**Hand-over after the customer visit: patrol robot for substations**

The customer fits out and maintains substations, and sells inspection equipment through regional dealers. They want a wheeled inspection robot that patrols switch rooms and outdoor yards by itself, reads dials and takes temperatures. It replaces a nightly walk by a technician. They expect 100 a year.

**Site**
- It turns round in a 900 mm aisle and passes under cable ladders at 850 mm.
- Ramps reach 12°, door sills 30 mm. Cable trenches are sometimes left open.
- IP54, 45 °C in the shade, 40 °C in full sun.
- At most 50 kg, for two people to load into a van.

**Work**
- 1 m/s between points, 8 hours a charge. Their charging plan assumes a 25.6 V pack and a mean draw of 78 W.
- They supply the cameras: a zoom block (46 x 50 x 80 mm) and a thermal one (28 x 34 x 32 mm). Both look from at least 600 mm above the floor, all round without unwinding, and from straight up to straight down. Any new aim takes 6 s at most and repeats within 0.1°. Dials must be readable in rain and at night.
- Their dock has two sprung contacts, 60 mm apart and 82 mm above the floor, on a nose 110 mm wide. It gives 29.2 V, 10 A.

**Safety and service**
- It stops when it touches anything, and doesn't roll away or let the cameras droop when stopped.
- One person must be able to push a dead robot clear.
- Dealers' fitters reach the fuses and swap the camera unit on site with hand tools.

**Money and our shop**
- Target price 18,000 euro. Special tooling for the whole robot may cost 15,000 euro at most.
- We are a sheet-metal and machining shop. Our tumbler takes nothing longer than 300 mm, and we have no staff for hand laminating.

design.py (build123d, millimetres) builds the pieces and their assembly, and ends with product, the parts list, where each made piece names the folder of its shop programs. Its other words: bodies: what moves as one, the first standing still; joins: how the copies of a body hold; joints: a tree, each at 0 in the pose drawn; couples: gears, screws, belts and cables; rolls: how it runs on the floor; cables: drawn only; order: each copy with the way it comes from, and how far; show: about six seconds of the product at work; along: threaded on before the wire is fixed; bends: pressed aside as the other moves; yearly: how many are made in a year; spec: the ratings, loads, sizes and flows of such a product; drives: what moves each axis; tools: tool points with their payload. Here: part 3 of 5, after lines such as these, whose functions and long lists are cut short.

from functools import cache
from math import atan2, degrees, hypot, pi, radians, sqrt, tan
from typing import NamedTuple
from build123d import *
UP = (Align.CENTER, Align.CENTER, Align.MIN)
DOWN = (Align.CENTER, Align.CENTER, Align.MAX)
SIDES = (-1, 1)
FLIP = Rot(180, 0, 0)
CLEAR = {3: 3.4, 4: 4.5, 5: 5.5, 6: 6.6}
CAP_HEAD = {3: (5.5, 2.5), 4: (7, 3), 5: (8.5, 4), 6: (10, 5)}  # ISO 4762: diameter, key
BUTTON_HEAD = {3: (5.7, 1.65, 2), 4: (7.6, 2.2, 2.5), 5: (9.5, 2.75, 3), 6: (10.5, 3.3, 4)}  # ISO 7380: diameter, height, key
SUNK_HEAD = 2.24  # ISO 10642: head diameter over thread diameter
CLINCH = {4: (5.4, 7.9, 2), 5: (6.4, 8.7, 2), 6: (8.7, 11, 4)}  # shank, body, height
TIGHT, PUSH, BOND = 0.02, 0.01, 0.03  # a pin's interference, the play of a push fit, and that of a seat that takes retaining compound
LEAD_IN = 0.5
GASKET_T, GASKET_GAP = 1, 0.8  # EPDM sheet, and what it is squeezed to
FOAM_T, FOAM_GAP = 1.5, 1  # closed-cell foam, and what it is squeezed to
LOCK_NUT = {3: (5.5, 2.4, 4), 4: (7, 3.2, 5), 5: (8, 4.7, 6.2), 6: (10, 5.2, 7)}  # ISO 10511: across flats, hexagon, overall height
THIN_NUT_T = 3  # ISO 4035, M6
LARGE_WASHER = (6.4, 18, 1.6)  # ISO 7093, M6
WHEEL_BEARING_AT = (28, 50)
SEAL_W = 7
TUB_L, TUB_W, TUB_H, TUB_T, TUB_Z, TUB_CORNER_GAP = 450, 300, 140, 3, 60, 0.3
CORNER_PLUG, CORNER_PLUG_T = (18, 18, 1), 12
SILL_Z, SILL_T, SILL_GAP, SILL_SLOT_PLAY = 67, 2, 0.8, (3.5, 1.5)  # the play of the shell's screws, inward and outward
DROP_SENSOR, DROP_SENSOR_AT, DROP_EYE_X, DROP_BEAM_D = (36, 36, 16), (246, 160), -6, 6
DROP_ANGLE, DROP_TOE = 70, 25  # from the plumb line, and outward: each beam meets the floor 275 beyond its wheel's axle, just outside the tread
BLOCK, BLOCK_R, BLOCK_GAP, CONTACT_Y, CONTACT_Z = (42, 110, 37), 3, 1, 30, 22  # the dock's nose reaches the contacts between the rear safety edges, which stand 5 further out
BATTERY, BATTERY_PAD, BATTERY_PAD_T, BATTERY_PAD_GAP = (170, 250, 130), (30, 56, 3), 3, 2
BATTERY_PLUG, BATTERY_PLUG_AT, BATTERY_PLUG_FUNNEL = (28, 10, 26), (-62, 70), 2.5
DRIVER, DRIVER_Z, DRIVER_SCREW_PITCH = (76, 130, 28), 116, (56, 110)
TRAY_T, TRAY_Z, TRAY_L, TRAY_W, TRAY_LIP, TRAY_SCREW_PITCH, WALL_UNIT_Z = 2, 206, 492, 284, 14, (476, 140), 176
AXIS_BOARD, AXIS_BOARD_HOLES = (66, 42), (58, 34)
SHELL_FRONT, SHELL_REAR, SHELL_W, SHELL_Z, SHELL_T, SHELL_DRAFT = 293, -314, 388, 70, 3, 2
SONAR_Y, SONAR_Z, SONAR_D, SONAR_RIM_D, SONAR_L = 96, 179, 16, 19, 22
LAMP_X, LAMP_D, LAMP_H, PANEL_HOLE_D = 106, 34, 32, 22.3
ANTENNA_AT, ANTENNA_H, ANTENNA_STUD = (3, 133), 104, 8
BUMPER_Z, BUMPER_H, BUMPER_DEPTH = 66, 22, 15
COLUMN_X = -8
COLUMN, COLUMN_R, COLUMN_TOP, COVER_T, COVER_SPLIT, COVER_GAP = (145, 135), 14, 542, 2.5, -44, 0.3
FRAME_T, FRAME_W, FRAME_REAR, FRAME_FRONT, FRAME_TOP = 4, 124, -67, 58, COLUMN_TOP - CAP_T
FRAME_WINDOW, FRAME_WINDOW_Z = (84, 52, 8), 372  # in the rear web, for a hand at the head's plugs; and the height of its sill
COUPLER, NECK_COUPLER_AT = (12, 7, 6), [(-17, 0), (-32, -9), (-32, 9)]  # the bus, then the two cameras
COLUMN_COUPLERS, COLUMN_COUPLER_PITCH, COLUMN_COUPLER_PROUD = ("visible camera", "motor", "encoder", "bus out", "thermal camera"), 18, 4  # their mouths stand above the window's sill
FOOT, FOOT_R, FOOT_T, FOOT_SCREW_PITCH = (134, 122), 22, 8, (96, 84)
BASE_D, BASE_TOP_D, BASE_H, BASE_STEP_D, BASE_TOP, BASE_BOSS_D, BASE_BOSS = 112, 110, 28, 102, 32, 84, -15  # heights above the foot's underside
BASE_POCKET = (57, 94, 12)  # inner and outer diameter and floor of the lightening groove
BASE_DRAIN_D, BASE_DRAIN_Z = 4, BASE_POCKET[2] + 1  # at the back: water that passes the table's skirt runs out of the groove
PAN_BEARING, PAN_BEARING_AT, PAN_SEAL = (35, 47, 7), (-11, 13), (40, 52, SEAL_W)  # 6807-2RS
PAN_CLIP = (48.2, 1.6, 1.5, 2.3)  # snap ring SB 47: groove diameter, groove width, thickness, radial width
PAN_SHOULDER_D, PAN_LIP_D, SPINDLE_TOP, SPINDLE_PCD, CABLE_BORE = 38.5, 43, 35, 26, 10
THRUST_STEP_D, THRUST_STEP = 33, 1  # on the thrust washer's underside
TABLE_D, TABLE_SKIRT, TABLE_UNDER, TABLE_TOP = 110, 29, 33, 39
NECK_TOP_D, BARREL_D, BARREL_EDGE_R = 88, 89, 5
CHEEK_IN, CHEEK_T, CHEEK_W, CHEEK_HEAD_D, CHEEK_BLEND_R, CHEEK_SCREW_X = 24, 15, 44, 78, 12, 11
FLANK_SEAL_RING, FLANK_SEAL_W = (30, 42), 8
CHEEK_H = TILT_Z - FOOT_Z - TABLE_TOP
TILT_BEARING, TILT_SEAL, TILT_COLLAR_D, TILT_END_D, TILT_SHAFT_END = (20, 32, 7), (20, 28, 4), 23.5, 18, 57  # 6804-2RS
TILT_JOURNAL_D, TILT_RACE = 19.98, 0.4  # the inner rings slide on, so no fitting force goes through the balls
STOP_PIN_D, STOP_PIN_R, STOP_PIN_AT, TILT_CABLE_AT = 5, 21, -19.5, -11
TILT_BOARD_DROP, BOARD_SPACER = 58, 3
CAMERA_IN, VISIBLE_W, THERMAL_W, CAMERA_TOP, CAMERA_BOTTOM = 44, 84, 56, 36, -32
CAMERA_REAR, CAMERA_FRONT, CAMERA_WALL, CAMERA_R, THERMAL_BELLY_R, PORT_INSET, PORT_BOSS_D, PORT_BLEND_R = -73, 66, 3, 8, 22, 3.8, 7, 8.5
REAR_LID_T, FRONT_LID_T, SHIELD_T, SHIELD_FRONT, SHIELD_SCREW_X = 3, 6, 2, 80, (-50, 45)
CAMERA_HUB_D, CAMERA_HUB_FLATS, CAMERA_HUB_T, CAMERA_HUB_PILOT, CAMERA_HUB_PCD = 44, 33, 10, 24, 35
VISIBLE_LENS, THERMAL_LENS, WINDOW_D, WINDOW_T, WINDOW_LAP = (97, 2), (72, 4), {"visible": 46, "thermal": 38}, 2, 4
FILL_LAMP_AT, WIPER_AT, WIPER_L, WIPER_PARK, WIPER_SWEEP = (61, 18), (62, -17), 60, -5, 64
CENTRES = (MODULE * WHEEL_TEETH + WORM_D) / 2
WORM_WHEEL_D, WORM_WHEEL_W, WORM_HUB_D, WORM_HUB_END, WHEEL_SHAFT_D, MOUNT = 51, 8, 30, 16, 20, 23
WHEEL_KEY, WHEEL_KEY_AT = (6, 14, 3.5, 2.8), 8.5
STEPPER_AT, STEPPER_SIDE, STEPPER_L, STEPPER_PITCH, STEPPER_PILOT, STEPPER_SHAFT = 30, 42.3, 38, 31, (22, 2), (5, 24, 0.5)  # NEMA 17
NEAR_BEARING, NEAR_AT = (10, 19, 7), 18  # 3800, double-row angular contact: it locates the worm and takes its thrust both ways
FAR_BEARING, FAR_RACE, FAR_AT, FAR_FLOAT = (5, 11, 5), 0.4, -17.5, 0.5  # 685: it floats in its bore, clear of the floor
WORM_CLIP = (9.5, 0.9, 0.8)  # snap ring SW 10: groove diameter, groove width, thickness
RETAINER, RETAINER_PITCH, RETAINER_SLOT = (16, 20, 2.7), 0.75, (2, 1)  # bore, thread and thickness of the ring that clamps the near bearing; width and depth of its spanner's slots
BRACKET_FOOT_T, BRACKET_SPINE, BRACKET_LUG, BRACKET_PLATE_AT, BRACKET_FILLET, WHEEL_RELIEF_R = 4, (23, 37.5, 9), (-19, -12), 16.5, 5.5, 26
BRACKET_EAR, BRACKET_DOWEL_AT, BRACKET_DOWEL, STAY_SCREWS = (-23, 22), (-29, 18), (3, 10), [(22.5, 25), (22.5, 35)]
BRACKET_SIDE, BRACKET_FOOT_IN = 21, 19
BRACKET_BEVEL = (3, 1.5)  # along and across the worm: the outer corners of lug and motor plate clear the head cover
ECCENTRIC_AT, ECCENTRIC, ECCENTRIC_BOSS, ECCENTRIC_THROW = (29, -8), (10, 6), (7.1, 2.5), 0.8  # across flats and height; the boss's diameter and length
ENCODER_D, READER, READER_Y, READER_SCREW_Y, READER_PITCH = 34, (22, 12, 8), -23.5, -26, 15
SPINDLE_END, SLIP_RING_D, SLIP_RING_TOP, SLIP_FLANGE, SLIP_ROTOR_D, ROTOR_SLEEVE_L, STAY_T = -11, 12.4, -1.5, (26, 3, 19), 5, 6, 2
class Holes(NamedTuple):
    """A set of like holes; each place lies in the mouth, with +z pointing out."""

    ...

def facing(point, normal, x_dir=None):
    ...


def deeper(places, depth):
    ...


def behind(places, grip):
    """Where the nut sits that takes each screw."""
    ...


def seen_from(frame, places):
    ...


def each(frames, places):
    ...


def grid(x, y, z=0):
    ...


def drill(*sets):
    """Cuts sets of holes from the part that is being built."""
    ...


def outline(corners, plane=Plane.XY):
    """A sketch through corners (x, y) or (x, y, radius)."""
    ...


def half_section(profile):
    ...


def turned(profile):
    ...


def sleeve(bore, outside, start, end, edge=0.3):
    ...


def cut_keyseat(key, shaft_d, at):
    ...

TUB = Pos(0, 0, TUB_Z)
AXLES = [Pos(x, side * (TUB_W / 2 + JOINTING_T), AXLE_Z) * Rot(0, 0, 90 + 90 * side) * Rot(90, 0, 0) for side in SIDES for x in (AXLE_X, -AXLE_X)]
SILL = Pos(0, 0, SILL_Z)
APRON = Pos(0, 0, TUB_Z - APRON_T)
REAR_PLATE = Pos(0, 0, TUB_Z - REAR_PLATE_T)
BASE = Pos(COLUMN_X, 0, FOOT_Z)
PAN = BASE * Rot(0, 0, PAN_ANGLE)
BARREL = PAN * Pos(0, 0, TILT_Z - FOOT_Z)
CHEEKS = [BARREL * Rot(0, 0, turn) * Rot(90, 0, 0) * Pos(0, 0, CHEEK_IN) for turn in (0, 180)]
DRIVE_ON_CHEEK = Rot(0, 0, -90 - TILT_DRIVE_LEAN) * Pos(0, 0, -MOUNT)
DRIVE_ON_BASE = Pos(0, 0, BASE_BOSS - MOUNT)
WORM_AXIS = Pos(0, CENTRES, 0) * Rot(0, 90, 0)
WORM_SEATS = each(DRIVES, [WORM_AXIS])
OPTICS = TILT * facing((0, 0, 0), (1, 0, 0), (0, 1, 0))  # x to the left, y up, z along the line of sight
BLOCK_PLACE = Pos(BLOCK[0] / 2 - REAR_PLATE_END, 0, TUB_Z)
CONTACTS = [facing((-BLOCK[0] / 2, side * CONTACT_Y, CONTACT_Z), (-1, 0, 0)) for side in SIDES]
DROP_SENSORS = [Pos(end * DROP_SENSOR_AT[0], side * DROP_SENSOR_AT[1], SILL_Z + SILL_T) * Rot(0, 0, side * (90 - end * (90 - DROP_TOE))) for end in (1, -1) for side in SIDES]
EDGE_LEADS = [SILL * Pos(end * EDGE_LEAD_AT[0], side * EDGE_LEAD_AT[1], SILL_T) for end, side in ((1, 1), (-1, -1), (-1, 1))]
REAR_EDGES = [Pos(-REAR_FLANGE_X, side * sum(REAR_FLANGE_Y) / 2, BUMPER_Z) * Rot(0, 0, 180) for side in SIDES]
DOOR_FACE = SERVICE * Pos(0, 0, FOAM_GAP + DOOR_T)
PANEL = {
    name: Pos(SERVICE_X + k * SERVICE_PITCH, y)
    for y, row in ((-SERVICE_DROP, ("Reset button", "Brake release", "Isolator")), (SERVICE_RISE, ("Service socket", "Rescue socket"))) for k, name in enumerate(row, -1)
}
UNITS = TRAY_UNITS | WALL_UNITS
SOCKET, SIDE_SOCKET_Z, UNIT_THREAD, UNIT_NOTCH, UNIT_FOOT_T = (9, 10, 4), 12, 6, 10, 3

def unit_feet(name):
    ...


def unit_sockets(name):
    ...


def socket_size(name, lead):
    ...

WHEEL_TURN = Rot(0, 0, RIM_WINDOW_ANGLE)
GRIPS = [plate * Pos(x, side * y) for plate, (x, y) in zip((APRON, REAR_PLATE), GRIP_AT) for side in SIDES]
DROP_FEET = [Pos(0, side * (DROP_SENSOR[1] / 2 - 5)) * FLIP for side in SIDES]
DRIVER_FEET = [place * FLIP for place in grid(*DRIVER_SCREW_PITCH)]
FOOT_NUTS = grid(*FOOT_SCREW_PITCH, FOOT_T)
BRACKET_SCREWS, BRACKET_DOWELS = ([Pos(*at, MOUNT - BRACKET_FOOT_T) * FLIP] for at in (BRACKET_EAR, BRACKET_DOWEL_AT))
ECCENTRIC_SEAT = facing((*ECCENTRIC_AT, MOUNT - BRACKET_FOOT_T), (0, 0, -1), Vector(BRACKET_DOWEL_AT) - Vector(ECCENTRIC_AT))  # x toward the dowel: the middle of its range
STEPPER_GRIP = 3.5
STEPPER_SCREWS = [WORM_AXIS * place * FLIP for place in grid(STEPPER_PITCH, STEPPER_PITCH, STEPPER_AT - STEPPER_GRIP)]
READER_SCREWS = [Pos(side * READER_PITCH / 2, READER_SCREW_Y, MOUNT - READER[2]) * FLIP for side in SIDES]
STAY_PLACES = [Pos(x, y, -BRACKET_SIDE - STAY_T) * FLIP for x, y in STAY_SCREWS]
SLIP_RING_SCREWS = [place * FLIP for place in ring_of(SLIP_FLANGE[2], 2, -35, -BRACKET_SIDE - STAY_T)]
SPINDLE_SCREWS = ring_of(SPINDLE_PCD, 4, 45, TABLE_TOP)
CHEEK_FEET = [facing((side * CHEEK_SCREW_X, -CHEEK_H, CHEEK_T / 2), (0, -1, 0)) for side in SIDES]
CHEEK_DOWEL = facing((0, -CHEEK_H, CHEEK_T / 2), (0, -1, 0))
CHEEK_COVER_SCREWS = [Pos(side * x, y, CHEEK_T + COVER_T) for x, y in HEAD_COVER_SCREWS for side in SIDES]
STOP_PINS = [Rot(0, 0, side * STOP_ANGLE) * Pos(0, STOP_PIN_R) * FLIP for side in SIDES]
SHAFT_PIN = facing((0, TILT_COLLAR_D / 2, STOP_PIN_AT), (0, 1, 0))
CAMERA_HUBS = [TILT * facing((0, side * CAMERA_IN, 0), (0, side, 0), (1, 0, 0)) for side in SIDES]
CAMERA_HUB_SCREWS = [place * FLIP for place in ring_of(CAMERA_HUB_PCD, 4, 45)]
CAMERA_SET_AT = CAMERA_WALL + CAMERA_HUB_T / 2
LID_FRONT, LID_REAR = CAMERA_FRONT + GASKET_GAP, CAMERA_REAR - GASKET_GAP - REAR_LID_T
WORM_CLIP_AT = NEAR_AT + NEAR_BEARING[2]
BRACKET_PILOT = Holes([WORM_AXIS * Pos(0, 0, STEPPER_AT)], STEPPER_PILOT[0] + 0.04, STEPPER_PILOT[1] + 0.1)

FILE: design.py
BRACKET_THREAD = Holes(BRACKET_PILOT.places, RETAINER[1], STEPPER_AT - WORM_CLIP_AT + 1.5 * RETAINER_PITCH, tapped=True)
BRACKET_THREAD_CORE = Holes(BRACKET_PILOT.places, RETAINER[1] - RETAINER_PITCH, BRACKET_THREAD.depth + 0.2)
BRACKET_NEAR_SEAT = Holes(BRACKET_PILOT.places, NEAR_BEARING[1] + PUSH, STEPPER_AT - NEAR_AT)
BRACKET_SHOULDER = Holes(BRACKET_PILOT.places, RETAINER[0], STEPPER_AT - BRACKET_PLATE_AT)
BRACKET_FAR_SEAT = Holes([WORM_AXIS * Pos(0, 0, BRACKET_LUG[1])], FAR_BEARING[1] + PUSH, BRACKET_LUG[1] - FAR_AT + FAR_FLOAT)
BRACKET_FAR_RELIEF = Holes(BRACKET_FAR_SEAT.places, 8, BRACKET_LUG[1] - BRACKET_LUG[0])
BRACKET_MOTOR_HOLES = Holes(behind(STEPPER_SCREWS, STEPPER_GRIP), CLEAR[3], STEPPER_GRIP)
BRACKET_COUNTERBORES = Holes(deeper(STEPPER_SCREWS, -12), 6, 12)
BRACKET_EAR_HOLES = Holes(BRACKET_SCREWS, CLEAR[4], BRACKET_FOOT_T)
BRACKET_DOWEL_HOLES = Holes(BRACKET_DOWELS, BRACKET_DOWEL[0] - TIGHT, BRACKET_FOOT_T, reamed=True)  # dowel and eccentric take the tooth forces
BRACKET_STAY_HOLES = Holes(deeper(STAY_PLACES, STAY_T), 3, 7, tapped=True, blind=True)

def bracket_levels():
    """The bracket's plan at each of its heights, from the motor plate's edge to the foot."""
    near, far, low = BRACKET_SPINE
    edge, back = CENTRES - BRACKET_SIDE, CENTRES + BRACKET_SIDE
    (x1, y1), (x2, y2), inner = BRACKET_DOWEL_AT, ECCENTRIC_AT, BRACKET_FOOT_IN
    lug_corner, plate_corner = ([(x + BRACKET_BEVEL[0], y), (x, y - BRACKET_BEVEL[1])] for x, y in ((BRACKET_LUG[0], far), (BRACKET_PLATE_AT, back)))
    with BuildSketch() as plate:
        add(outline([(BRACKET_PLATE_AT, edge), (STEPPER_AT, edge), (STEPPER_AT, back), *plate_corner]))
        Circle(WHEEL_RELIEF_R, mode=Mode.SUBTRACT)
    lug = outline([(BRACKET_LUG[0], near), (BRACKET_LUG[1], near), (BRACKET_LUG[1], far), *lug_corner])
    with BuildSketch() as spine:
        add(plate.sketch)
        add(outline([(BRACKET_LUG[0], near), (STEPPER_AT, near), (STEPPER_AT, far), *lug_corner]))
        offset(amount=BRACKET_FILLET)
        offset(amount=-BRACKET_FILLET)
    foot = outline([
        (STEPPER_AT, back), *plate_corner, (BRACKET_PLATE_AT, far, BRACKET_FILLET), *lug_corner, (x1 - 8, y1 - 3.5, 3), (x1 + 11, y1 - 3.5, 4), (x1 + 18, inner, 10),
        (inner, inner, BRACKET_FILLET), (inner, y2 - 7, 7), (x2 + 8, y2 - 7, 7), (x2 + 8, edge - 7, 4), (STEPPER_AT, edge - 3, BRACKET_FILLET),
    ])
    return [(-BRACKET_SIDE, plate.sketch), (-FAR_BEARING[1] / 2 - 2.5, lug), (low, spine.sketch), (MOUNT - BRACKET_FOOT_T, foot)]


def eccentric_slot():
    with BuildSketch(ECCENTRIC_SEAT) as slot:
        SlotCenterToCenter(2 * ECCENTRIC_THROW + 0.4, ECCENTRIC_BOSS[0] + 0.05)
    return slot.sketch


def make_worm_bracket():
    with BuildPart() as bracket:
        for z, plan in bracket_levels():
            extrude(Pos(0, 0, z) * plan, amount=MOUNT - z, dir=(0, 0, 1))
        extrude(eccentric_slot(), amount=-BRACKET_FOOT_T, mode=Mode.SUBTRACT)
        drill(BRACKET_PILOT, BRACKET_THREAD, BRACKET_THREAD_CORE, BRACKET_NEAR_SEAT, BRACKET_SHOULDER, BRACKET_FAR_SEAT, BRACKET_FAR_RELIEF)
        drill(BRACKET_MOTOR_HOLES, BRACKET_COUNTERBORES, BRACKET_EAR_HOLES, BRACKET_DOWEL_HOLES, BRACKET_STAY_HOLES)
    return bracket.part


STEPPER_FEET = grid(STEPPER_PITCH, STEPPER_PITCH)
STEPPER_SOCKET = facing((0, -STEPPER_SIDE / 2 - 2, 6 - STEPPER_L), (0, -1, 0), (1, 0, 0))


def make_stepper():
    with BuildPart() as stepper:
        Box(STEPPER_SIDE, STEPPER_SIDE, STEPPER_L, align=DOWN)
        chamfer(stepper.edges().filter_by(Axis.Z), 4.5)
        Cylinder(STEPPER_PILOT[0] / 2, STEPPER_PILOT[1], align=UP)
        with Locations(STEPPER_SOCKET):
            Box(14, 6, 3, align=DOWN)
        drill(Holes(STEPPER_FEET, 3, 5), Holes([Pos(0, 0, STEPPER_PILOT[1])], STEPPER_SHAFT[0] + 0.1, 22))
    return stepper.part


def make_stepper_shaft():
    d, length, flat = STEPPER_SHAFT
    with BuildPart() as shaft:
        revolve(half_section([(0, -20), (d, -20), (d, length, 0.3), (0, length)]), Axis.Z)
        with Locations((d - flat, 0, length)):
            Box(d, d, 15, align=DOWN, mode=Mode.SUBTRACT)
    return shaft.part


def make_encoder_ring():
    with BuildPart() as ring:
        revolve(half_section([(WHEEL_SHAFT_D + BOND, WORM_HUB_END, 0.3), (ENCODER_D, WORM_HUB_END), (ENCODER_D, MOUNT - 1), (TILT_COLLAR_D, MOUNT - 1), (TILT_COLLAR_D, MOUNT), (WHEEL_SHAFT_D + BOND, MOUNT, 0.3)]), Axis.Z)
    return ring.part


READER_SOCKET = Pos(0, READER_SCREW_Y, MOUNT - READER[2] - 2) * FLIP


def make_encoder_reader():
    with BuildPart() as reader:
        with Locations((0, READER_Y, MOUNT)):
            Box(*READER, align=DOWN)
        fillet(reader.edges().filter_by(Axis.Z), 1.5)
        with Locations(READER_SOCKET):
            Box(7, 4, 2, align=DOWN)
        drill(Holes(READER_SCREWS, CLEAR[3], READER[2]))
    return reader.part


def drive_holes(frame):
    """The holes that a worm bracket and an encoder reader need in their mounting face."""
    return [
        Holes(each([frame], deeper(BRACKET_SCREWS, BRACKET_FOOT_T)), 4, 9.5, tapped=True, blind=True),
        Holes(each([frame], deeper([ECCENTRIC_SEAT], BRACKET_FOOT_T)), 5, 9.5, tapped=True, blind=True),
        Holes(each([frame], deeper(BRACKET_DOWELS, BRACKET_FOOT_T)), BRACKET_DOWEL[0] + PUSH, BRACKET_DOWEL[1] - BRACKET_FOOT_T + 0.5, blind=True, reamed=True),
        Holes(each([frame], deeper(READER_SCREWS, READER[2])), 3, 7, tapped=True, blind=True),
    ]


# ================================================================ pan axis
PAN_CLIP_AT = PAN_BEARING_AT[1] + PAN_BEARING[2]
BASE_PROFILE = [
    (PAN_LIP_D, BASE_BOSS), (BASE_BOSS_D, BASE_BOSS, 1), (BASE_BOSS_D, 0), (BASE_D, 0), (BASE_D, FOOT_T), (BASE_TOP_D, BASE_H, LEAD_IN), (BASE_STEP_D, BASE_H), (BASE_STEP_D, BASE_TOP, LEAD_IN),
    (PAN_SEAL[1], BASE_TOP, LEAD_IN), (PAN_SEAL[1], BASE_TOP - SEAL_W), (PAN_BEARING[1], BASE_TOP - SEAL_W, LEAD_IN),
    (PAN_BEARING[1], PAN_CLIP_AT + PAN_CLIP[1]), (PAN_CLIP[0], PAN_CLIP_AT + PAN_CLIP[1]), (PAN_CLIP[0], PAN_CLIP_AT), (PAN_BEARING[1], PAN_CLIP_AT),
    (PAN_BEARING[1], PAN_BEARING_AT[0]), (PAN_LIP_D, PAN_BEARING_AT[0]),
]
BASE_FOOT_HOLES = Holes(FOOT_NUTS, CLEAR[6], FOOT_T)
BASE_DRAIN = Holes([facing((-BASE_D / 2, 0, BASE_DRAIN_Z), (-1, 0, 0))], BASE_DRAIN_D, (BASE_D - BASE_POCKET[1]) / 2 + 1, blind=True)


def foot_outline():
    with BuildSketch() as foot:
        RectangleRounded(*FOOT, FOOT_R)
    return foot.sketch


def base_pocket():
    with BuildSketch(Plane.XY.offset(BASE_POCKET[2])) as pocket:
        Circle(BASE_POCKET[1] / 2)
        Circle(BASE_POCKET[0] / 2, mode=Mode.SUBTRACT)
    return pocket.sketch


def make_head_base():
    with BuildPart() as base:
        extrude(foot_outline(), amount=FOOT_T)
        Cylinder(BASE_BOSS_D / 2, FOOT_T, align=UP, mode=Mode.SUBTRACT)
        revolve(half_section(BASE_PROFILE), Axis.Z)
        extrude(base_pocket(), amount=BASE_TOP, mode=Mode.SUBTRACT)
        drill(BASE_FOOT_HOLES, BASE_DRAIN, *drive_holes(DRIVE_ON_BASE))
    return base.part


# The two spacers are faced as a pair. The locknut clamps wheel, encoder ring, washer, inner rings and inner spacer solid against the spindle's shoulder, and the balls carry none of its force.
PAN_SPACER_L = PAN_BEARING_AT[1] - PAN_BEARING_AT[0] - PAN_BEARING[2]
PAN_SPACER_PROFILE = sleeve(PAN_LIP_D, PAN_BEARING[1] - 0.1, 0, PAN_SPACER_L)
SPINDLE_SPACER_PROFILE = sleeve(PAN_BEARING[0] + 0.1, PAN_SHOULDER_D, 0, PAN_SPACER_L)
THRUST_WASHER_BORE, THRUST_WASHER_T = WHEEL_SHAFT_D + 0.1, PAN_BEARING_AT[0] - BASE_BOSS
THRUST_WASHER_PROFILE = [
    (THRUST_WASHER_BORE, 0, 0.3), (THRUST_STEP_D, 0, 0.3), (THRUST_STEP_D, THRUST_STEP), (PAN_SHOULDER_D, THRUST_STEP, 0.3), (PAN_SHOULDER_D, THRUST_WASHER_T, 0.3), (THRUST_WASHER_BORE, THRUST_WASHER_T, 0.3),
]


def make_pan_spacer():
    with BuildPart() as spacer:
        revolve(half_section(PAN_SPACER_PROFILE), Axis.Z)
    return spacer.part


def make_spindle_spacer():
    with BuildPart() as spacer:
        revolve(half_section(SPINDLE_SPACER_PROFILE), Axis.Z)
    return spacer.part


def make_thrust_washer():
    """It turns with the spindle; its rim is stepped back, clear of the encoder reader and the worm bracket's foot."""
    with BuildPart() as washer:
        revolve(half_section(THRUST_WASHER_PROFILE), Axis.Z)
    return washer.part


PAN_WHEEL_AT = BASE_BOSS - MOUNT
SPINDLE_THREAD = (PAN_WHEEL_AT + SPINDLE_END, PAN_WHEEL_AT - WORM_WHEEL_W / 2 + 1.5)  # M20 x 1 for a KM4 locknut
SPINDLE_PROFILE = [
    (SLIP_RING_D + 0.6, SPINDLE_THREAD[0], 0.3), (WHEEL_SHAFT_D, SPINDLE_THREAD[0], 0.8), (WHEEL_SHAFT_D, PAN_BEARING_AT[0] + 0.3), (PAN_BEARING[0] - PUSH, PAN_BEARING_AT[0] + 0.3, LEAD_IN),
    (PAN_BEARING[0] - PUSH, PAN_CLIP_AT), (PAN_SHOULDER_D, PAN_CLIP_AT), (PAN_SHOULDER_D, PAN_CLIP_AT + 2), (PAN_SEAL[0], PAN_CLIP_AT + 4), (PAN_SEAL[0], SPINDLE_TOP, LEAD_IN),
    (CABLE_BORE, SPINDLE_TOP, 1), (CABLE_BORE, PAN_WHEEL_AT + SLIP_RING_TOP + 0.5), (SLIP_RING_D + 0.6, PAN_WHEEL_AT + SLIP_RING_TOP + 0.5),
]
SPINDLE_HOLES = Holes(deeper(SPINDLE_SCREWS, TABLE_TOP - SPINDLE_TOP), 4, 7.5, tapped=True, blind=True)


def make_pan_spindle():
    with BuildPart() as spindle:
        revolve(half_section(SPINDLE_PROFILE), Axis.Z)
        cut_keyseat(WHEEL_KEY, WHEEL_SHAFT_D, PAN_WHEEL_AT + WHEEL_KEY_AT)
        drill(SPINDLE_HOLES)
    return spindle.part


TABLE_PROFILE = [
    (CABLE_BORE + 5, SPINDLE_TOP), (PAN_SEAL[0] + 0.04, SPINDLE_TOP), (PAN_SEAL[0] + 0.04, TABLE_UNDER, 0.3), (BASE_STEP_D + 2, TABLE_UNDER), (BASE_STEP_D + 2, TABLE_SKIRT),
    (TABLE_D, TABLE_SKIRT, 0.3), (TABLE_D, TABLE_TOP, LEAD_IN), (CABLE_BORE + 5, TABLE_TOP, 1.5),
]
DOWEL_D = 4
TABLE_HOLES = [
    Holes(SPINDLE_SCREWS, CLEAR[4], TABLE_TOP - SPINDLE_TOP),
    Holes(seen_from(PAN, behind(each(CHEEKS, CHEEK_FEET), 0)), CLEAR[5], TABLE_TOP - TABLE_UNDER),
    Holes(seen_from(PAN, behind(each(CHEEKS, [CHEEK_DOWEL]), 0)), DOWEL_D - TIGHT, TABLE_TOP - TABLE_UNDER, reamed=True),
]


def make_pan_table():
    with BuildPart() as table:
        revolve(half_section(TABLE_PROFILE), Axis.Z)
        drill(*TABLE_HOLES)
    return table.part


def make_slip_ring_stay():
    (x, near), (_, far) = STAY_SCREWS
    with BuildPart() as stay:
        with BuildSketch():
            Circle(SLIP_FLANGE[0] / 2 + 2)
            add(outline([(-4, 8), (8, -4), (x + 4, near - 8, 4), (x + 4, far + 5, 3), (x - 6, far + 5, 3)]))
            Circle(4.5, mode=Mode.SUBTRACT)
        extrude(amount=STAY_T)
        drill(Holes([Pos(place.position.X, place.position.Y, STAY_T) for place in STAY_PLACES + SLIP_RING_SCREWS], CLEAR[3], STAY_T))
    return stay.part


SLIP_RING_FEET = deeper(SLIP_RING_SCREWS, STAY_T)
SLIP_ROTOR_END = SLIP_RING_TOP + 7


def make_slip_ring():
    flange = SLIP_FLANGE[1] - BRACKET_SIDE
    with BuildPart() as ring:
        revolve(half_section([(0, -BRACKET_SIDE), (SLIP_FLANGE[0], -BRACKET_SIDE), (SLIP_FLANGE[0], flange), (SLIP_RING_D, flange), (SLIP_RING_D, SLIP_RING_TOP, 0.3), (SLIP_ROTOR_D + 0.1, SLIP_RING_TOP), (SLIP_ROTOR_D + 0.1, flange), (0, flange)]), Axis.Z)
        drill(Holes(SLIP_RING_FEET, CLEAR[3], SLIP_FLANGE[1]))
    return ring.part


def make_slip_ring_rotor():
    flange = SLIP_FLANGE[1] - BRACKET_SIDE
    with BuildPart() as rotor:
        revolve(half_section([(0, flange), (SLIP_ROTOR_D, flange), (SLIP_ROTOR_D, SLIP_ROTOR_END, LEAD_IN), (0, SLIP_ROTOR_END)]), Axis.Z)
    return rotor.part


def make_rotor_sleeve():
    """Grips the rotor and the spindle's bore, and pulls out with the slip ring."""
    with BuildPart() as tube:
        revolve(half_section(sleeve(SLIP_ROTOR_D - 0.2, CABLE_BORE + 0.4, SLIP_ROTOR_END - ROTOR_SLEEVE_L, SLIP_ROTOR_END, LEAD_IN)), Axis.Z)
    return tube.part


def make_coupler(width=COUPLER[1]):
    """A keyed plug in its socket. A camera's plug, 7 x 4, passes the spindle's bore and the tilt shaft's bush; that of the bus, 7.5 x 4, the spindle's bore."""
    with BuildPart() as coupler:
        Box(COUPLER[0], width, COUPLER[2], align=UP)
        chamfer(coupler.edges().filter_by(Axis.X).group_by(Axis.Z)[-1], 1)
    return coupler.part


# ================================================================ tilt axis
CHEEK_BEARING_SEAT = Holes([FLIP], TILT_BEARING[1] - TIGHT, TILT_BEARING[2])
CHEEK_SEAL_SEAT = Holes([FLIP], TILT_SEAL[1], TILT_BEARING[2] + TILT_SEAL[2] + 2)
CHEEK_THROAT = Holes([FLIP], WHEEL_SHAFT_D + 1, CHEEK_T)
CHEEK_FACE_HOLES = [
    *drive_holes(DRIVE_ON_CHEEK),
    Holes(STOP_PINS, STOP_PIN_D - TIGHT, 8, blind=True, reamed=True),
]
CHEEK_EDGE_HOLES = [
    Holes(CHEEK_FEET, 5, 11.5, tapped=True, blind=True),
    Holes([CHEEK_DOWEL], DOWEL_D + 0.02, 7, blind=True, reamed=True),
    Holes([facing((side * CHEEK_W / 2, k * AXIS_BOARD_HOLES[1] / 2 - TILT_BOARD_DROP, AXIS_BOARD_HOLES[0] / 2 - CHEEK_IN), (side, 0, 0)) for side in SIDES for k in SIDES], 3, 6.5, tapped=True, blind=True),
    Holes(deeper(CHEEK_COVER_SCREWS, COVER_T), 3, 7, tapped=True, blind=True),
]


def cheek_outline():
    with BuildSketch() as cheek:
        Circle(CHEEK_HEAD_D / 2)
        Rectangle(CHEEK_W, CHEEK_H, align=(Align.CENTER, Align.MAX))
        fillet(cheek.vertices().filter_by_position(Axis.Y, 1 - CHEEK_H, -1), CHEEK_BLEND_R)
    return cheek.sketch


def flank_seal_outline(run_out=0):
    """A ring round the shaft, and a strip behind the covers' seam from the table to the crown."""
    with BuildSketch() as seal:
        with Locations((0, -CHEEK_H - run_out)):
            Rectangle(FLANK_SEAL_W, CHEEK_H + CHEEK_HEAD_D / 2 + 2 * run_out, align=(Align.CENTER, Align.MIN))
        Circle(FLANK_SEAL_RING[1] / 2)
        Circle(FLANK_SEAL_RING[0] / 2, mode=Mode.SUBTRACT)
    return seal.sketch


def make_flank_seal():
    with BuildPart() as seal:
        extrude(flank_seal_outline(), amount=FOAM_T)
    return seal.part


def make_tilt_cheek():
    with BuildPart() as cheek:
        extrude(cheek_outline(), amount=CHEEK_T)
        extrude(Pos(0, 0, CHEEK_T) * flank_seal_outline(1), amount=-FOAM_GAP, mode=Mode.SUBTRACT)
        drill(CHEEK_BEARING_SEAT, CHEEK_SEAL_SEAT, CHEEK_THROAT, *CHEEK_FACE_HOLES, *CHEEK_EDGE_HOLES)
    return cheek.part


# The shaft lies between the two inner rings; the encoder ring is bonded while it is pushed against its bearing, and so takes up the end float.
TILT_WHEEL_AT, TILT_SEAT_END = CHEEK_IN - MOUNT, CHEEK_IN - 1
TILT_SHAFT_PROFILE = [
    (CABLE_BORE, -TILT_SHAFT_END, 1), (TILT_END_D - 0.03, -TILT_SHAFT_END, LEAD_IN), (TILT_END_D - 0.03, -CAMERA_IN), (TILT_JOURNAL_D, -CAMERA_IN, LEAD_IN), (TILT_JOURNAL_D, -CHEEK_IN), (TILT_COLLAR_D, -CHEEK_IN),
    (TILT_COLLAR_D, TILT_WHEEL_AT - WORM_WHEEL_W / 2), (WHEEL_SHAFT_D, TILT_WHEEL_AT - WORM_WHEEL_W / 2), (WHEEL_SHAFT_D, TILT_SEAT_END), (TILT_JOURNAL_D, TILT_SEAT_END),
    (TILT_JOURNAL_D, CAMERA_IN, LEAD_IN), (TILT_END_D - 0.03, CAMERA_IN), (TILT_END_D - 0.03, TILT_SHAFT_END, LEAD_IN), (CABLE_BORE, TILT_SHAFT_END, 1),
]
TILT_FLAT_W, TILT_FLAT_DEPTH, SHAFT_BUSH = 6, 1, (8.5, CABLE_BORE - 0.1, 8)
TILT_CABLE_HOLE = Holes([facing((-TILT_COLLAR_D / 2, 0, TILT_CABLE_AT), (-1, 0, 0))], CABLE_BORE, TILT_COLLAR_D / 2)
TILT_PIN_HOLE = Holes([SHAFT_PIN], STOP_PIN_D - TIGHT, TILT_COLLAR_D / 2 - 3, reamed=True)


def make_tilt_shaft():
    with BuildPart() as shaft:
        revolve(half_section(TILT_SHAFT_PROFILE), Axis.Z)
        cut_keyseat(WHEEL_KEY, WHEEL_SHAFT_D, TILT_WHEEL_AT + WHEEL_KEY_AT)
        with Locations(*[(-TILT_END_D / 2, 0, side * (CAMERA_IN + CAMERA_SET_AT)) for side in SIDES]):
            Box(2 * TILT_FLAT_DEPTH, TILT_END_D, TILT_FLAT_W, mode=Mode.SUBTRACT)
        drill(TILT_CABLE_HOLE, TILT_PIN_HOLE)
    return shaft.part


NECK_W, COVER_BORE = 2 * (CHEEK_IN + CHEEK_T + COVER_T), WHEEL_SHAFT_D + 4


def neck_form(wall):
    """The panning body: a tapered neck that runs into a barrel, both flattened where the cameras swing."""
    width = NECK_W - 2 * wall
    with BuildPart() as form:
        Cylinder(BARREL_D / 2 - wall, width, rotation=(90, 0, 0))
        fillet(form.edges().filter_by(GeomType.CIRCLE), BARREL_EDGE_R - wall)
        Cone(TABLE_D / 2 - wall, NECK_TOP_D / 2 - wall, CHEEK_H, align=DOWN)
        Box(2 * TABLE_D, width, 4 * CHEEK_H, mode=Mode.INTERSECT)
    return form.part


def make_head_cover():
    with BuildPart() as cover:
        add(neck_form(0))
        add(neck_form(COVER_T), mode=Mode.SUBTRACT)
        split(bisect_by=Plane.XY.offset(FOAM_GAP - CHEEK_H))
        Cylinder(COVER_BORE / 2, 2 * TABLE_D, rotation=(90, 0, 0), mode=Mode.SUBTRACT)
        drill(Holes(seen_from(BARREL, each(CHEEKS, CHEEK_COVER_SCREWS)), CLEAR[3], COVER_T))
        split(bisect_by=Plane.YZ.offset(FOAM_GAP / 2))
    return cover.part


def make_crown_seal():
    """Between the two head covers, over the barrel; it laps the flank seals, which back the seam lower down."""
    with BuildPart() as seal:
        with BuildSketch():
            RectangleRounded(NECK_W, BARREL_D, BARREL_EDGE_R)
            RectangleRounded(NECK_W - 2 * COVER_T, BARREL_D - 2 * COVER_T, BARREL_EDGE_R - COVER_T, mode=Mode.SUBTRACT)
            split(bisect_by=Plane.XZ.offset(-COVER_BORE / 2), keep=Keep.BOTTOM)
        extrude(amount=FOAM_T)
    return seal.part


def make_neck_seal():
    """Between the head covers and the table."""
    with BuildPart() as seal:
        with BuildSketch():
            for wall, mode in ((0, Mode.ADD), (COVER_T, Mode.SUBTRACT)):
                add(Circle(TABLE_D / 2 - wall, mode=Mode.PRIVATE) & Rectangle(TABLE_D, NECK_W - 2 * wall, mode=Mode.PRIVATE), mode=mode)
        extrude(amount=FOAM_T)
    return seal.part


CAMERA_HUB_PROFILE = [
    (TILT_END_D, 0, LEAD_IN), (CAMERA_HUB_PILOT - 0.1, 0, 0.3), (CAMERA_HUB_PILOT - 0.1, CAMERA_WALL), (CAMERA_HUB_D, CAMERA_WALL, LEAD_IN),
    (CAMERA_HUB_D, CAMERA_WALL + CAMERA_HUB_T, LEAD_IN), (TILT_END_D, CAMERA_WALL + CAMERA_HUB_T, LEAD_IN),
]
CAMERA_HUB_HOLES = [
    Holes(deeper(CAMERA_HUB_SCREWS, CAMERA_WALL), 4, CAMERA_HUB_T, tapped=True),
    Holes([facing((-CAMERA_HUB_D / 2, 0, CAMERA_SET_AT), (-1, 0, 0))], 5, CAMERA_HUB_D / 2 - 5, tapped=True),
]


def make_camera_hub():
    with BuildPart() as hub:
        revolve(half_section(CAMERA_HUB_PROFILE), Axis.Z)
        Box(2 * CAMERA_HUB_D, CAMERA_HUB_FLATS, CAMERA_WALL + CAMERA_HUB_T, align=UP, mode=Mode.INTERSECT)
        drill(*CAMERA_HUB_HOLES)
    return hub.part


# ================================================================ cameras; x to the left, y up, z along the line of sight
class Housing(NamedTuple):
    side: int
    width: float
    belly_r: float
    lens: tuple
    window_d: float
    camera: tuple  # width, height and length of the camera's body, and the z of its back

    def corners(self, inset=0):
        """Inner top, outer top, outer bottom and inner bottom corner, each with its radius."""
        near, far = self.side * (CAMERA_IN + inset), self.side * (CAMERA_IN + self.width - inset)
        top, bottom = CAMERA_TOP - inset, CAMERA_BOTTOM + inset
        return [(near, top, CAMERA_R - inset), (far, top, CAMERA_R - inset), (far, bottom, self.belly_r - inset), (near, bottom, CAMERA_R - inset)]

    @property
    def middle(self):
        return self.side * (CAMERA_IN + self.width / 2)

    @property
    def axis(self):
        return Pos(self.side * self.lens[0], self.lens[1])

    def ports(self, z):
        """The lids' screws, on the corners' diagonals."""
        steps = [(x, y, r - (r - PORT_INSET) / 2**0.5) for x, y, r in self.corners()]
        return [Pos(x + (step if x < self.middle else -step), y - step * (1 if y > 0 else -1), z) for x, y, step in steps]

    @property
    def front_screws(self):
        return self.ports(LID_FRONT + FRONT_LID_T)

    @property
    def rear_screws(self):
        return [place * FLIP for place in self.ports(LID_REAR)]

    @property
    def shield_screws(self):
        return [facing((self.middle, CAMERA_TOP + SHIELD_T, z), (0, 1, 0)) for z in SHIELD_SCREW_X]

    @property
    def camera_screws(self):
        return [facing((self.side * self.lens[0], CAMERA_BOTTOM, self.camera[3] + share * self.camera[2]), (0, -1, 0)) for share in (0.25, 0.75)]

    @property
    def holes(self):
        hub = OPTICS.inverse() * CAMERA_HUBS[self.side > 0]
        return [
            Holes([hub * FLIP], CAMERA_HUB_PILOT, CAMERA_WALL), Holes(each([hub], CAMERA_HUB_SCREWS), CLEAR[4], CAMERA_WALL, sink=4 * SUNK_HEAD),
            Holes(deeper(self.shield_screws, SHIELD_T), 3, CAMERA_WALL, tapped=True), Holes(self.camera_screws, CLEAR[4], CAMERA_WALL),
        ]

    @property
    def port_threads(self):
        return Holes(self.ports(CAMERA_FRONT) + [place * FLIP for place in self.ports(CAMERA_REAR)], 3, 9, tapped=True, blind=True)


VISIBLE = Housing(-1, VISIBLE_W, CAMERA_R, VISIBLE_LENS, WINDOW_D["visible"], (46, 50, 80, -30))
THERMAL = Housing(1, THERMAL_W, THERMAL_BELLY_R, THERMAL_LENS, WINDOW_D["thermal"], (28, 34, 32, 16))


def housing_room(housing):
    """The inside, with a rib in each corner for the lids' screws; it is milled from both ends."""
    with BuildSketch() as room:
        add(outline(housing.corners(CAMERA_WALL)))
        with Locations(*housing.ports(0)):
            Circle(PORT_BOSS_D / 2, mode=Mode.SUBTRACT)
        offset(amount=-PORT_BLEND_R)
        offset(amount=PORT_BLEND_R)
    return room.sketch


def housing_section(housing):
    with BuildSketch() as section:
        add(outline(housing.corners()))
        add(housing_room(housing), mode=Mode.SUBTRACT)
    return section.sketch


def camera_housing(housing):
    with BuildPart() as tube:
        extrude(Pos(0, 0, CAMERA_REAR) * housing_section(housing), amount=CAMERA_FRONT - CAMERA_REAR)
        drill(*housing.holes, housing.port_threads)
    return tube.part


def rear_lid(housing):
    with BuildPart() as lid:
        extrude(outline(housing.corners()), amount=REAR_LID_T)
        drill(Holes(housing.ports(REAR_LID_T), CLEAR[3], REAR_LID_T))
    return lid.part


FILL_LAMP, WIPER = Pos(-FILL_LAMP_AT[0], FILL_LAMP_AT[1], FRONT_LID_T), Pos(-WIPER_AT[0], WIPER_AT[1], FRONT_LID_T)
FILL_LAMP_D, WIPER_NOSE_D, WINDOW_BOND = 16, 8, 0.5


def front_lid_holes(housing):
    """The window's recess and its opening first."""
    window = [housing.axis * Pos(0, 0, FRONT_LID_T)]
    holes = [Holes(window, housing.window_d + 2 * WINDOW_BOND, WINDOW_T), Holes(window, housing.window_d - 2 * WINDOW_LAP, FRONT_LID_T), Holes(housing.ports(FRONT_LID_T), CLEAR[3], FRONT_LID_T)]
    return holes + ([Holes([FILL_LAMP], FILL_LAMP_D + 0.1, FRONT_LID_T), Holes([WIPER], WIPER_NOSE_D, FRONT_LID_T, tapped=True)] if housing is VISIBLE else [])


def front_lid(housing):
    with BuildPart() as lid:
        extrude(outline(housing.corners()), amount=FRONT_LID_T)
        drill(*front_lid_holes(housing))
    return lid.part


def lid_gasket(housing):
    with BuildPart() as gasket:
        extrude(housing_section(housing), amount=GASKET_T)
        drill(Holes(housing.ports(GASKET_T), CLEAR[3], GASKET_T))
    return gasket.part


def sun_shield(housing):
    with BuildPart() as shield:
        with BuildSketch():
            with Locations((0, (SHIELD_FRONT + LID_REAR) / 2)):
                RectangleRounded(housing.width, SHIELD_FRONT - LID_REAR, 4)
        extrude(amount=SHIELD_T)
        drill(Holes([Pos(0, z, SHIELD_T) for z in SHIELD_SCREW_X], CLEAR[3], SHIELD_T))
    return shield.part


def shield_place(housing):
    return OPTICS * facing((housing.middle, CAMERA_TOP, 0), (0, 1, 0), (-1, 0, 0))


def make_visible_housing():
    return camera_housing(VISIBLE)


def make_thermal_housing():
    return camera_housing(THERMAL)


def make_visible_rear_lid():
    return rear_lid(VISIBLE)


def make_thermal_rear_lid():
    return rear_lid(THERMAL)


def make_visible_front_lid():
    return front_lid(VISIBLE)


def make_thermal_front_lid():
    return front_lid(THERMAL)


def make_visible_gasket():
    return lid_gasket(VISIBLE)


def make_thermal_gasket():
    return lid_gasket(THERMAL)


def make_visible_sun_shield():
    return sun_shield(VISIBLE)


def make_thermal_sun_shield():
    return sun_shield(THERMAL)


def camera_feet(housing):
    return deeper(housing.camera_screws, CAMERA_WALL)


def camera_socket(housing):
    return housing.axis * Pos(0, 0, housing.camera[3] - 4) * FLIP


def make_camera(housing):
    width, height, length, back = housing.camera
    floor = housing.lens[1] - CAMERA_BOTTOM - CAMERA_WALL
    with BuildPart() as camera:
        with Locations(housing.axis * Pos(0, 0, back)):
            Box(width, height, length, align=UP)
            Box(14, floor, length, align=(Align.CENTER, Align.MAX, Align.MIN))
        with Locations(housing.axis * Pos(0, 0, back + length)):
            Cylinder(housing.window_d / 2 - WINDOW_LAP + 1, CAMERA_FRONT - 1 - back - length, align=UP)
        with Locations(camera_socket(housing)):
            Box(14, 8, 4, align=DOWN)
        drill(Holes(camera_feet(housing), 4, UNIT_THREAD))
    return camera.part


def make_window(housing):
    with BuildPart() as window:
        Cylinder(housing.window_d / 2, WINDOW_T, align=DOWN)
    return window.part


FILL_LAMP_L, WIPER_MOTOR_L, WIPER_SHAFT_D, WIPER_ARM_Z, WIPER_BLADE_L, WIPER_PRESS = 22, 28, 3, 2.5, 43, 0.3


def make_fill_lamp():
    with BuildPart() as lamp:
        revolve(half_section([(0, -FILL_LAMP_L), (FILL_LAMP_D, -FILL_LAMP_L, 1), (FILL_LAMP_D, 0), (FILL_LAMP_D + 3, 0), (FILL_LAMP_D + 3, 1.5, 0.8), (0, 1.5)]), Axis.Z)
    return lamp.part


def make_wiper_motor():
    end = -FRONT_LID_T - WIPER_MOTOR_L
    with BuildPart() as motor:
        revolve(half_section([(0, end), (16, end, 1), (16, -FRONT_LID_T), (WIPER_NOSE_D, -FRONT_LID_T), (WIPER_NOSE_D, 0, LEAD_IN), (WIPER_SHAFT_D + 0.1, 0), (WIPER_SHAFT_D + 0.1, -15), (0, -15)]), Axis.Z)
    return motor.part

def make_wiper_shaft():
    with BuildPart() as shaft:
        revolve(half_section([(0, -15), (WIPER_SHAFT_D, -15), (WIPER_SHAFT_D, 5.5, 0.3), (0, 5.5)]), Axis.Z)
        with Locations((0, WIPER_SHAFT_D - 0.5, 0.5)):
            Box(WIPER_SHAFT_D, WIPER_SHAFT_D, 5, align=UP, mode=Mode.SUBTRACT)
    return shaft.part


def make_wiper_arm():
    with BuildPart() as arm:
        with Locations((0, 0, 0.5)):
            Cylinder(4, 5, align=UP)
        with Locations((0, 0, WIPER_ARM_Z)):
            Box(WIPER_L, 3, 2, align=(Align.MAX, Align.CENTER, Align.MIN))
        add(make_wiper_shaft(), mode=Mode.SUBTRACT)
    return arm.part


def make_wiper_blade():
    with BuildPart() as blade:
        with Locations((-WIPER_L, 0, WIPER_ARM_Z)):
            Box(WIPER_BLADE_L, 1, WIPER_ARM_Z + WIPER_PRESS, align=(Align.MIN, Align.CENTER, Align.MAX))
    return blade.part


# ================================================================ bought electrical units
def make_unit(name):
    size = UNITS[name].size
    with BuildPart() as unit:
        Box(*size, align=UP)
        fillet(unit.edges().filter_by(Axis.Z), 2)
        if name == "Computer":
            with Locations((0, 0, size[2])), GridLocations(10, 0, 13, 1):
                Box(6, size[1], 8, align=DOWN, mode=Mode.SUBTRACT)  # cooling fins
        if name == "Battery socket":  # its insert floats as far as its funnel is wide
            length, width = BATTERY_PLUG[0] + 0.4, BATTERY_PLUG[1] + 0.4
            Box(length, width, size[2] - 6, align=UP, mode=Mode.SUBTRACT)
            with BuildSketch():
                Rectangle(length + 2 * BATTERY_PLUG_FUNNEL, width + 2 * BATTERY_PLUG_FUNNEL)
            extrude(amount=BATTERY_PLUG_FUNNEL, taper=45, mode=Mode.SUBTRACT)
        for lead, place in unit_sockets(name).items():  # a port is drawn with its plug in it
            with Locations(place):
                Box(*socket_size(name, lead), align=UP)
        with Locations(*unit_feet(name)):
            Box(UNIT_NOTCH, UNIT_NOTCH, size[2], align=UP, mode=Mode.SUBTRACT)
        drill(Holes(unit_feet(name), CLEAR[4], UNIT_FOOT_T))
    return unit.part


DRIVER_SOCKETS = {
    lead: facing((DRIVER[0] / 2, y, DRIVER[2] / 2 + 6), (1, 0, 0), (0, 0, 1))
    for lead, y in {"motor 1": -45, "release": -24, "bus in": -12, "supply": 0, "interlock": 12, "bus out": 24, "motor 2": 45}.items()
}


def make_motor_driver():
    with BuildPart() as driver:
        Box(*DRIVER, align=UP)
        fillet(driver.edges().filter_by(Axis.Z), 3)
        with Locations(*DRIVER_SOCKETS.values()):
            Box(*SOCKET, align=UP)
        drill(Holes(DRIVER_FEET, 4, UNIT_THREAD))
    return driver.part


def make_drop_sensor():
    with BuildPart() as sensor:
        Box(*DROP_SENSOR, align=UP)
        fillet(sensor.edges().filter_by(Axis.Z), 3)
        with Locations((0, 0, DROP_SENSOR[2])):
            Box(*SOCKET, align=UP)
        eye = Pos(DROP_EYE_X, 0) * Rot(0, 180 - DROP_ANGLE, 0)
        drill(Holes(DROP_FEET, 3, UNIT_THREAD), Holes(deeper([eye], -1.5 * DROP_BEAM_D), DROP_BEAM_D, 3 * DROP_BEAM_D))
    return sensor.part


def make_sonar():
    with BuildPart() as sonar:
        revolve(half_section([(0, -SONAR_L), (SONAR_D, -SONAR_L, 1), (SONAR_D, 0), (SONAR_RIM_D, 0), (SONAR_RIM_D, 1.5, 0.8), (SONAR_D - 4, 1.5), (SONAR_D - 4, 1), (0, 1)]), Axis.Z)
    return sonar.part


PANEL_THREAD, PANEL_THREAD_L, PANEL_STEM, PANEL_BODY_L = 22, 14, 14, 40  # IEC 60947 22 mm panel devices


def panel_device(head, length=PANEL_BODY_L):
    """A device with an M22 neck; head is its outline above the panel as (radius, height, rounding)."""
    # Like the sonars and antennas, each comes with a sealing ring under its head, which is not drawn
    with BuildPart() as device:
        revolve(outline([(0, 0), *head, (0, head[-1][1])], Plane.XZ), Axis.Z)
        Cylinder(PANEL_THREAD / 2, PANEL_THREAD_L, align=DOWN)
        Box(PANEL_STEM, PANEL_STEM, length, align=DOWN)
    return device.part


def make_switch_block(side):
    """The contacts of a panel device, pushed on from behind."""
    with BuildPart() as block:
        with BuildSketch(Plane.XY.offset(-PANEL_THREAD_L)):
            RectangleRounded(side, side, 2)
            Rectangle(PANEL_STEM, PANEL_STEM, mode=Mode.SUBTRACT)
        extrude(amount=PANEL_THREAD_L - PANEL_BODY_L)
    return block.part


def make_status_lamp():
    return panel_device([(LAMP_D / 2, 0), (LAMP_D / 2, 7), (LAMP_D / 2 - 1, 7), (LAMP_D / 2 - 2, LAMP_H, 10)], PANEL_THREAD_L + 4)


def make_stop_button():
    return panel_device([(15, 0), (15, 9), (10, 9), (10, 14), (20, 16), (20, 28, 7)])


def make_isolator():
    with BuildPart() as isolator:
        add(panel_device([(15, 0), (15, 8, 1.5)]))
        Box(6, 28, 20, align=UP)
    return isolator.part


def make_push_button():
    return panel_device([(14, 0), (14, 4, 1), (9, 4), (9, 3)])


def make_key_switch():
    """Its key is out, which it only is while the brakes are free to close."""
    with BuildPart() as switch:
        add(panel_device([(15, 0), (15, 9, 1.5), (9.5, 9), (9.5, 8)]))
        with Locations((0, 0, 8)):
            Box(2, 8, 6, align=DOWN, mode=Mode.SUBTRACT)
    return switch.part


def make_capped_socket():
    return panel_device([(14, 0), (14, 4), (12, 4), (12, 14, 2)])


ANTENNA_STUD_L = 11


def make_antenna():
    with BuildPart() as antenna:
        revolve(outline([(0, -ANTENNA_STUD_L), (ANTENNA_STUD / 2, -ANTENNA_STUD_L), (ANTENNA_STUD / 2, 0), (6, 0), (6, 8), (4.8, 10), (4.8, 32), (4.2, 34), (2.8, ANTENNA_H, 2), (0, ANTENNA_H)], Plane.XZ), Axis.Z)
    return antenna.part


def make_grommet(hole, bore, rim, lip):
    """For 2 mm sheet."""
    with BuildPart() as grommet:
        revolve(half_section([(bore, -TRAY_T - 2, 0.8), (hole - 1, -TRAY_T - 2), (lip, -TRAY_T), (hole, -TRAY_T), (hole, 0), (rim, 0), (rim, 2, 1), (bore, 2, 0.8)]), Axis.Z)
    return grommet.part


# ================================================================ standard parts
def cut_hexagon(key, top, depth):
    with BuildSketch(Plane.XY.offset(top)) as socket:
        RegularPolygon(key / 2, 6, major_radius=False)
    extrude(socket.sketch, amount=-depth, mode=Mode.SUBTRACT)


@cache
def make_screw(standard, d, length):
    tip = [(0, -length), (d, -length, 0.12 * d)]
    if standard == "ISO4762":
        (across, key), top = CAP_HEAD[d], d
        head = [(d, 0), (across, 0), (across, top, 0.1 * d)]
    elif standard == "ISO7380":
        across, top, key = BUTTON_HEAD[d]
        head = [(d, 0), (across, 0), (across, 0.15 * top), (0.85 * across, 0.55 * top), (0.5 * across, top)]
    elif standard == "ISO10642":
        top, key = 0, BUTTON_HEAD[d][2]
        head = [(d, -(SUNK_HEAD - 1) * d / 2), (SUNK_HEAD * d, 0)]
    else:
        top, key, head = 0, d / 2, [(d, 0)]
    with BuildPart() as screw:
        revolve(half_section([*tip, *head, (0, top)]), Axis.Z)
        cut_hexagon(key, top, 0.4 * d)
    return screw.part


@cache
def make_nut(d, across, height):
    with BuildPart() as nut:
        with BuildSketch():
            RegularPolygon(across / 2, 6, major_radius=False)
            Circle(d / 2, mode=Mode.SUBTRACT)
        extrude(amount=height)
    return nut.part


@cache
def make_nylon_nut(d):
    across, hexagon, height = LOCK_NUT[d]
    corner, edge = 1.16 * across, 0.12 * hexagon
    with BuildPart() as nut:
        add(make_nut(d, across, hexagon))
        revolve(half_section([(d, 0), (across, 0), (corner, edge), (corner, hexagon - edge), (across, hexagon), (d, hexagon)]), Axis.Z, mode=Mode.INTERSECT)
        revolve(half_section([(d, hexagon), (0.94 * across, hexagon), (0.8 * across, height), (d, height)]), Axis.Z)
    return nut.part


@cache
def make_clinch_nut(d):
    shank, body, height = CLINCH[d]
    return turned([(d, -0.9), (shank, -0.9), (shank, 0), (body, 0), (body, height), (d, height)])


@cache
def make_tube(bore, outside, length):
    return turned([(bore, 0), (outside, 0), (outside, length), (bore, length)])


@cache
def make_pin(d, length):
    return turned([(0, 0), (d, 0, 0.3), (d, length, 0.3), (0, length)])


@cache
def make_stud(d, length):
    return turned([(0, 0), (d, 0), (d, length, 0.12 * d), (0, length)])


@cache
def make_key(width, length):
    with BuildPart() as key:
        with BuildSketch():
            SlotOverall(length, width)
        extrude(amount=width)
    return key.part


def ball_track(land, width, race):
    """The balls that keep the two rings together, as one ridge in its groove."""
    return [(land, width / 2 - 2 * race), (land - 2 * race, width / 2), (land, width / 2 + 2 * race)] if race else []


@cache
def make_inner_ring(bore, outside, width, race=0):
    land = bore + 0.32 * (outside - bore)
    return turned([(bore, 0, 0.3), (land, 0), *ball_track(land, width, race), (land, width), (bore, width, 0.3)])


@cache
def make_outer_ring(bore, outside, width, race=0):
    land = bore + 0.34 * (outside - bore)
    return turned([(land, 0), (outside, 0, 0.3), (outside, width, 0.3), (land, width), *ball_track(land, width, race)[::-1]])


@cache
def make_seal(shaft, outside, width):
    """A lip seal, open toward z = 0."""
    return turned([(outside - 3, 0), (outside, 0, 0.3), (outside, width, 0.3), (shaft + 1, width), (shaft, 0.4 * width), (shaft + 2, 0.2 * width), (shaft + 3, 0.7 * width), (outside - 3, 0.7 * width)])


@cache
def make_bore_clip(groove, _, thickness, width=3):
    with BuildPart() as clip:
        with BuildSketch():
            Circle(groove / 2)
            Circle(groove / 2 - width, mode=Mode.SUBTRACT)
            Rectangle(groove, 10, align=(Align.MIN, Align.CENTER), mode=Mode.SUBTRACT)
        extrude(amount=thickness)
    return clip.part


def make_worm_clip():
    with BuildPart() as clip:
        with BuildSketch():
            Circle(WORM_CLIP[0] / 2 + 1.3)
            Circle(WORM_CLIP[0] / 2, mode=Mode.SUBTRACT)
            Rectangle(WORM_CLIP[0], 2, align=(Align.MIN, Align.CENTER), mode=Mode.SUBTRACT)
        extrude(amount=WORM_CLIP[2])
    return clip.part


LOCKNUT = (32, 6)  # KM4


def make_locknut():
    with BuildPart() as nut:
        revolve(half_section(sleeve(WHEEL_SHAFT_D, LOCKNUT[0], 0, LOCKNUT[1], LEAD_IN)), Axis.Z)
        with PolarLocations(LOCKNUT[0] / 2, 4):
            Box(4, 4, LOCKNUT[1], align=UP, mode=Mode.SUBTRACT)
    return nut.part


def make_ring_terminal():
    with BuildPart() as terminal:
        with BuildSketch():
            Circle(6)
            Rectangle(18, 6, align=(Align.MIN, Align.CENTER))
            Circle(3.2, mode=Mode.SUBTRACT)
        extrude(amount=1)
        with Locations(facing((10, 0, 3), (1, 0, 0))):
            Cylinder(2.8, 8, align=UP)
    return terminal.part


# ================================================================ every copy's place
WHEELS = each(AXLES, [WHEEL_TURN])
WHEEL_NAMES = ["front right wheel", "rear right wheel", "front left wheel", "rear left wheel"]
STEPPER_FACE = Pos(0, 0, STEPPER_AT) * FLIP
STEPPERS = each(WORM_SEATS, [STEPPER_FACE])
CAMERAS = (VISIBLE, THERMAL)
FRONT_LID = OPTICS * Pos(0, 0, LID_FRONT)
WIPER_ARM = FRONT_LID * WIPER * Rot(0, 0, -WIPER_PARK)
PANEL_DEVICES = {name: DOOR_FACE * place for name, place in PANEL.items()}
CONTACT_WASHERS = behind(each([BLOCK_PLACE], CONTACTS), BLOCK[0])
CONTACT_BACKS = deeper(CONTACT_WASHERS, -LARGE_WASHER[2])
TERMINALS = [facing(back.position, (1, 0, 0), (0, 0, 1)) for back in deeper(CONTACT_BACKS, -THIN_NUT_T)]
WHEEL_BEARINGS = [Pos(0, 0, z) for z in WHEEL_BEARING_AT]
PAN_BEARINGS = [BASE * Pos(0, 0, z) for z in PAN_BEARING_AT]
WINDOW_COUPLERS = {
    lead: facing((COLUMN_X + FRAME_REAR + FRAME_T, k * COLUMN_COUPLER_PITCH, FRAME_WINDOW_Z + COLUMN_COUPLER_PROUD - COUPLER[0] / 2), (1, 0, 0), (0, 0, 1)) for k, lead in enumerate(COLUMN_COUPLERS, -2)
}
TABLE_COUPLERS = [PAN * Pos(*at, TABLE_TOP) for at in NECK_COUPLER_AT]
DOWEL_L, STOP_PIN_L, SHAFT_PIN_L, HEAD_STUD_L, CLAMP_STUD_L, CAMERA_SET_L, WORM_SET_L = 12, 16, 18, 30, 12, 12, 4
PAD_PITCH = (BATTERY[0] - BATTERY_PAD[0] - 10, BATTERY[1] - BATTERY_PAD[1] - 10)

PLACES = {
    "Chassis tub": [TUB], "Corner plug": each([TUB], grid(TUB_L - 2 * TUB_T - CORNER_PLUG[0], TUB_W - 2 * TUB_T - CORNER_PLUG[1], TUB_T)),
    "Sill": [SILL], "Sill tape": deeper([SILL], -SILL_T), "Block collar": [facing((SHELL_REAR, 0, SHELL_Z), (1, 0, 0), (0, 1, 0))],
    "Block tape": deeper([SILL], -SILL_T), "Lead grommet": EDGE_LEADS, "Bumper beam": [APRON], "Safety edge": [Pos(0, 0, BUMPER_Z)], "Rear plate": [REAR_PLATE], "Rear edge": REAR_EDGES, "Lifting grip": GRIPS,
    "Contact block": [BLOCK_PLACE], "Contact washer": CONTACT_WASHERS,
    "Charge contact": each([BLOCK_PLACE], CONTACTS), "Contact back nut": CONTACT_BACKS, "Ring terminal": TERMINALS, "Contact nut": deeper(TERMINALS, -1), "Drop sensor": DROP_SENSORS,
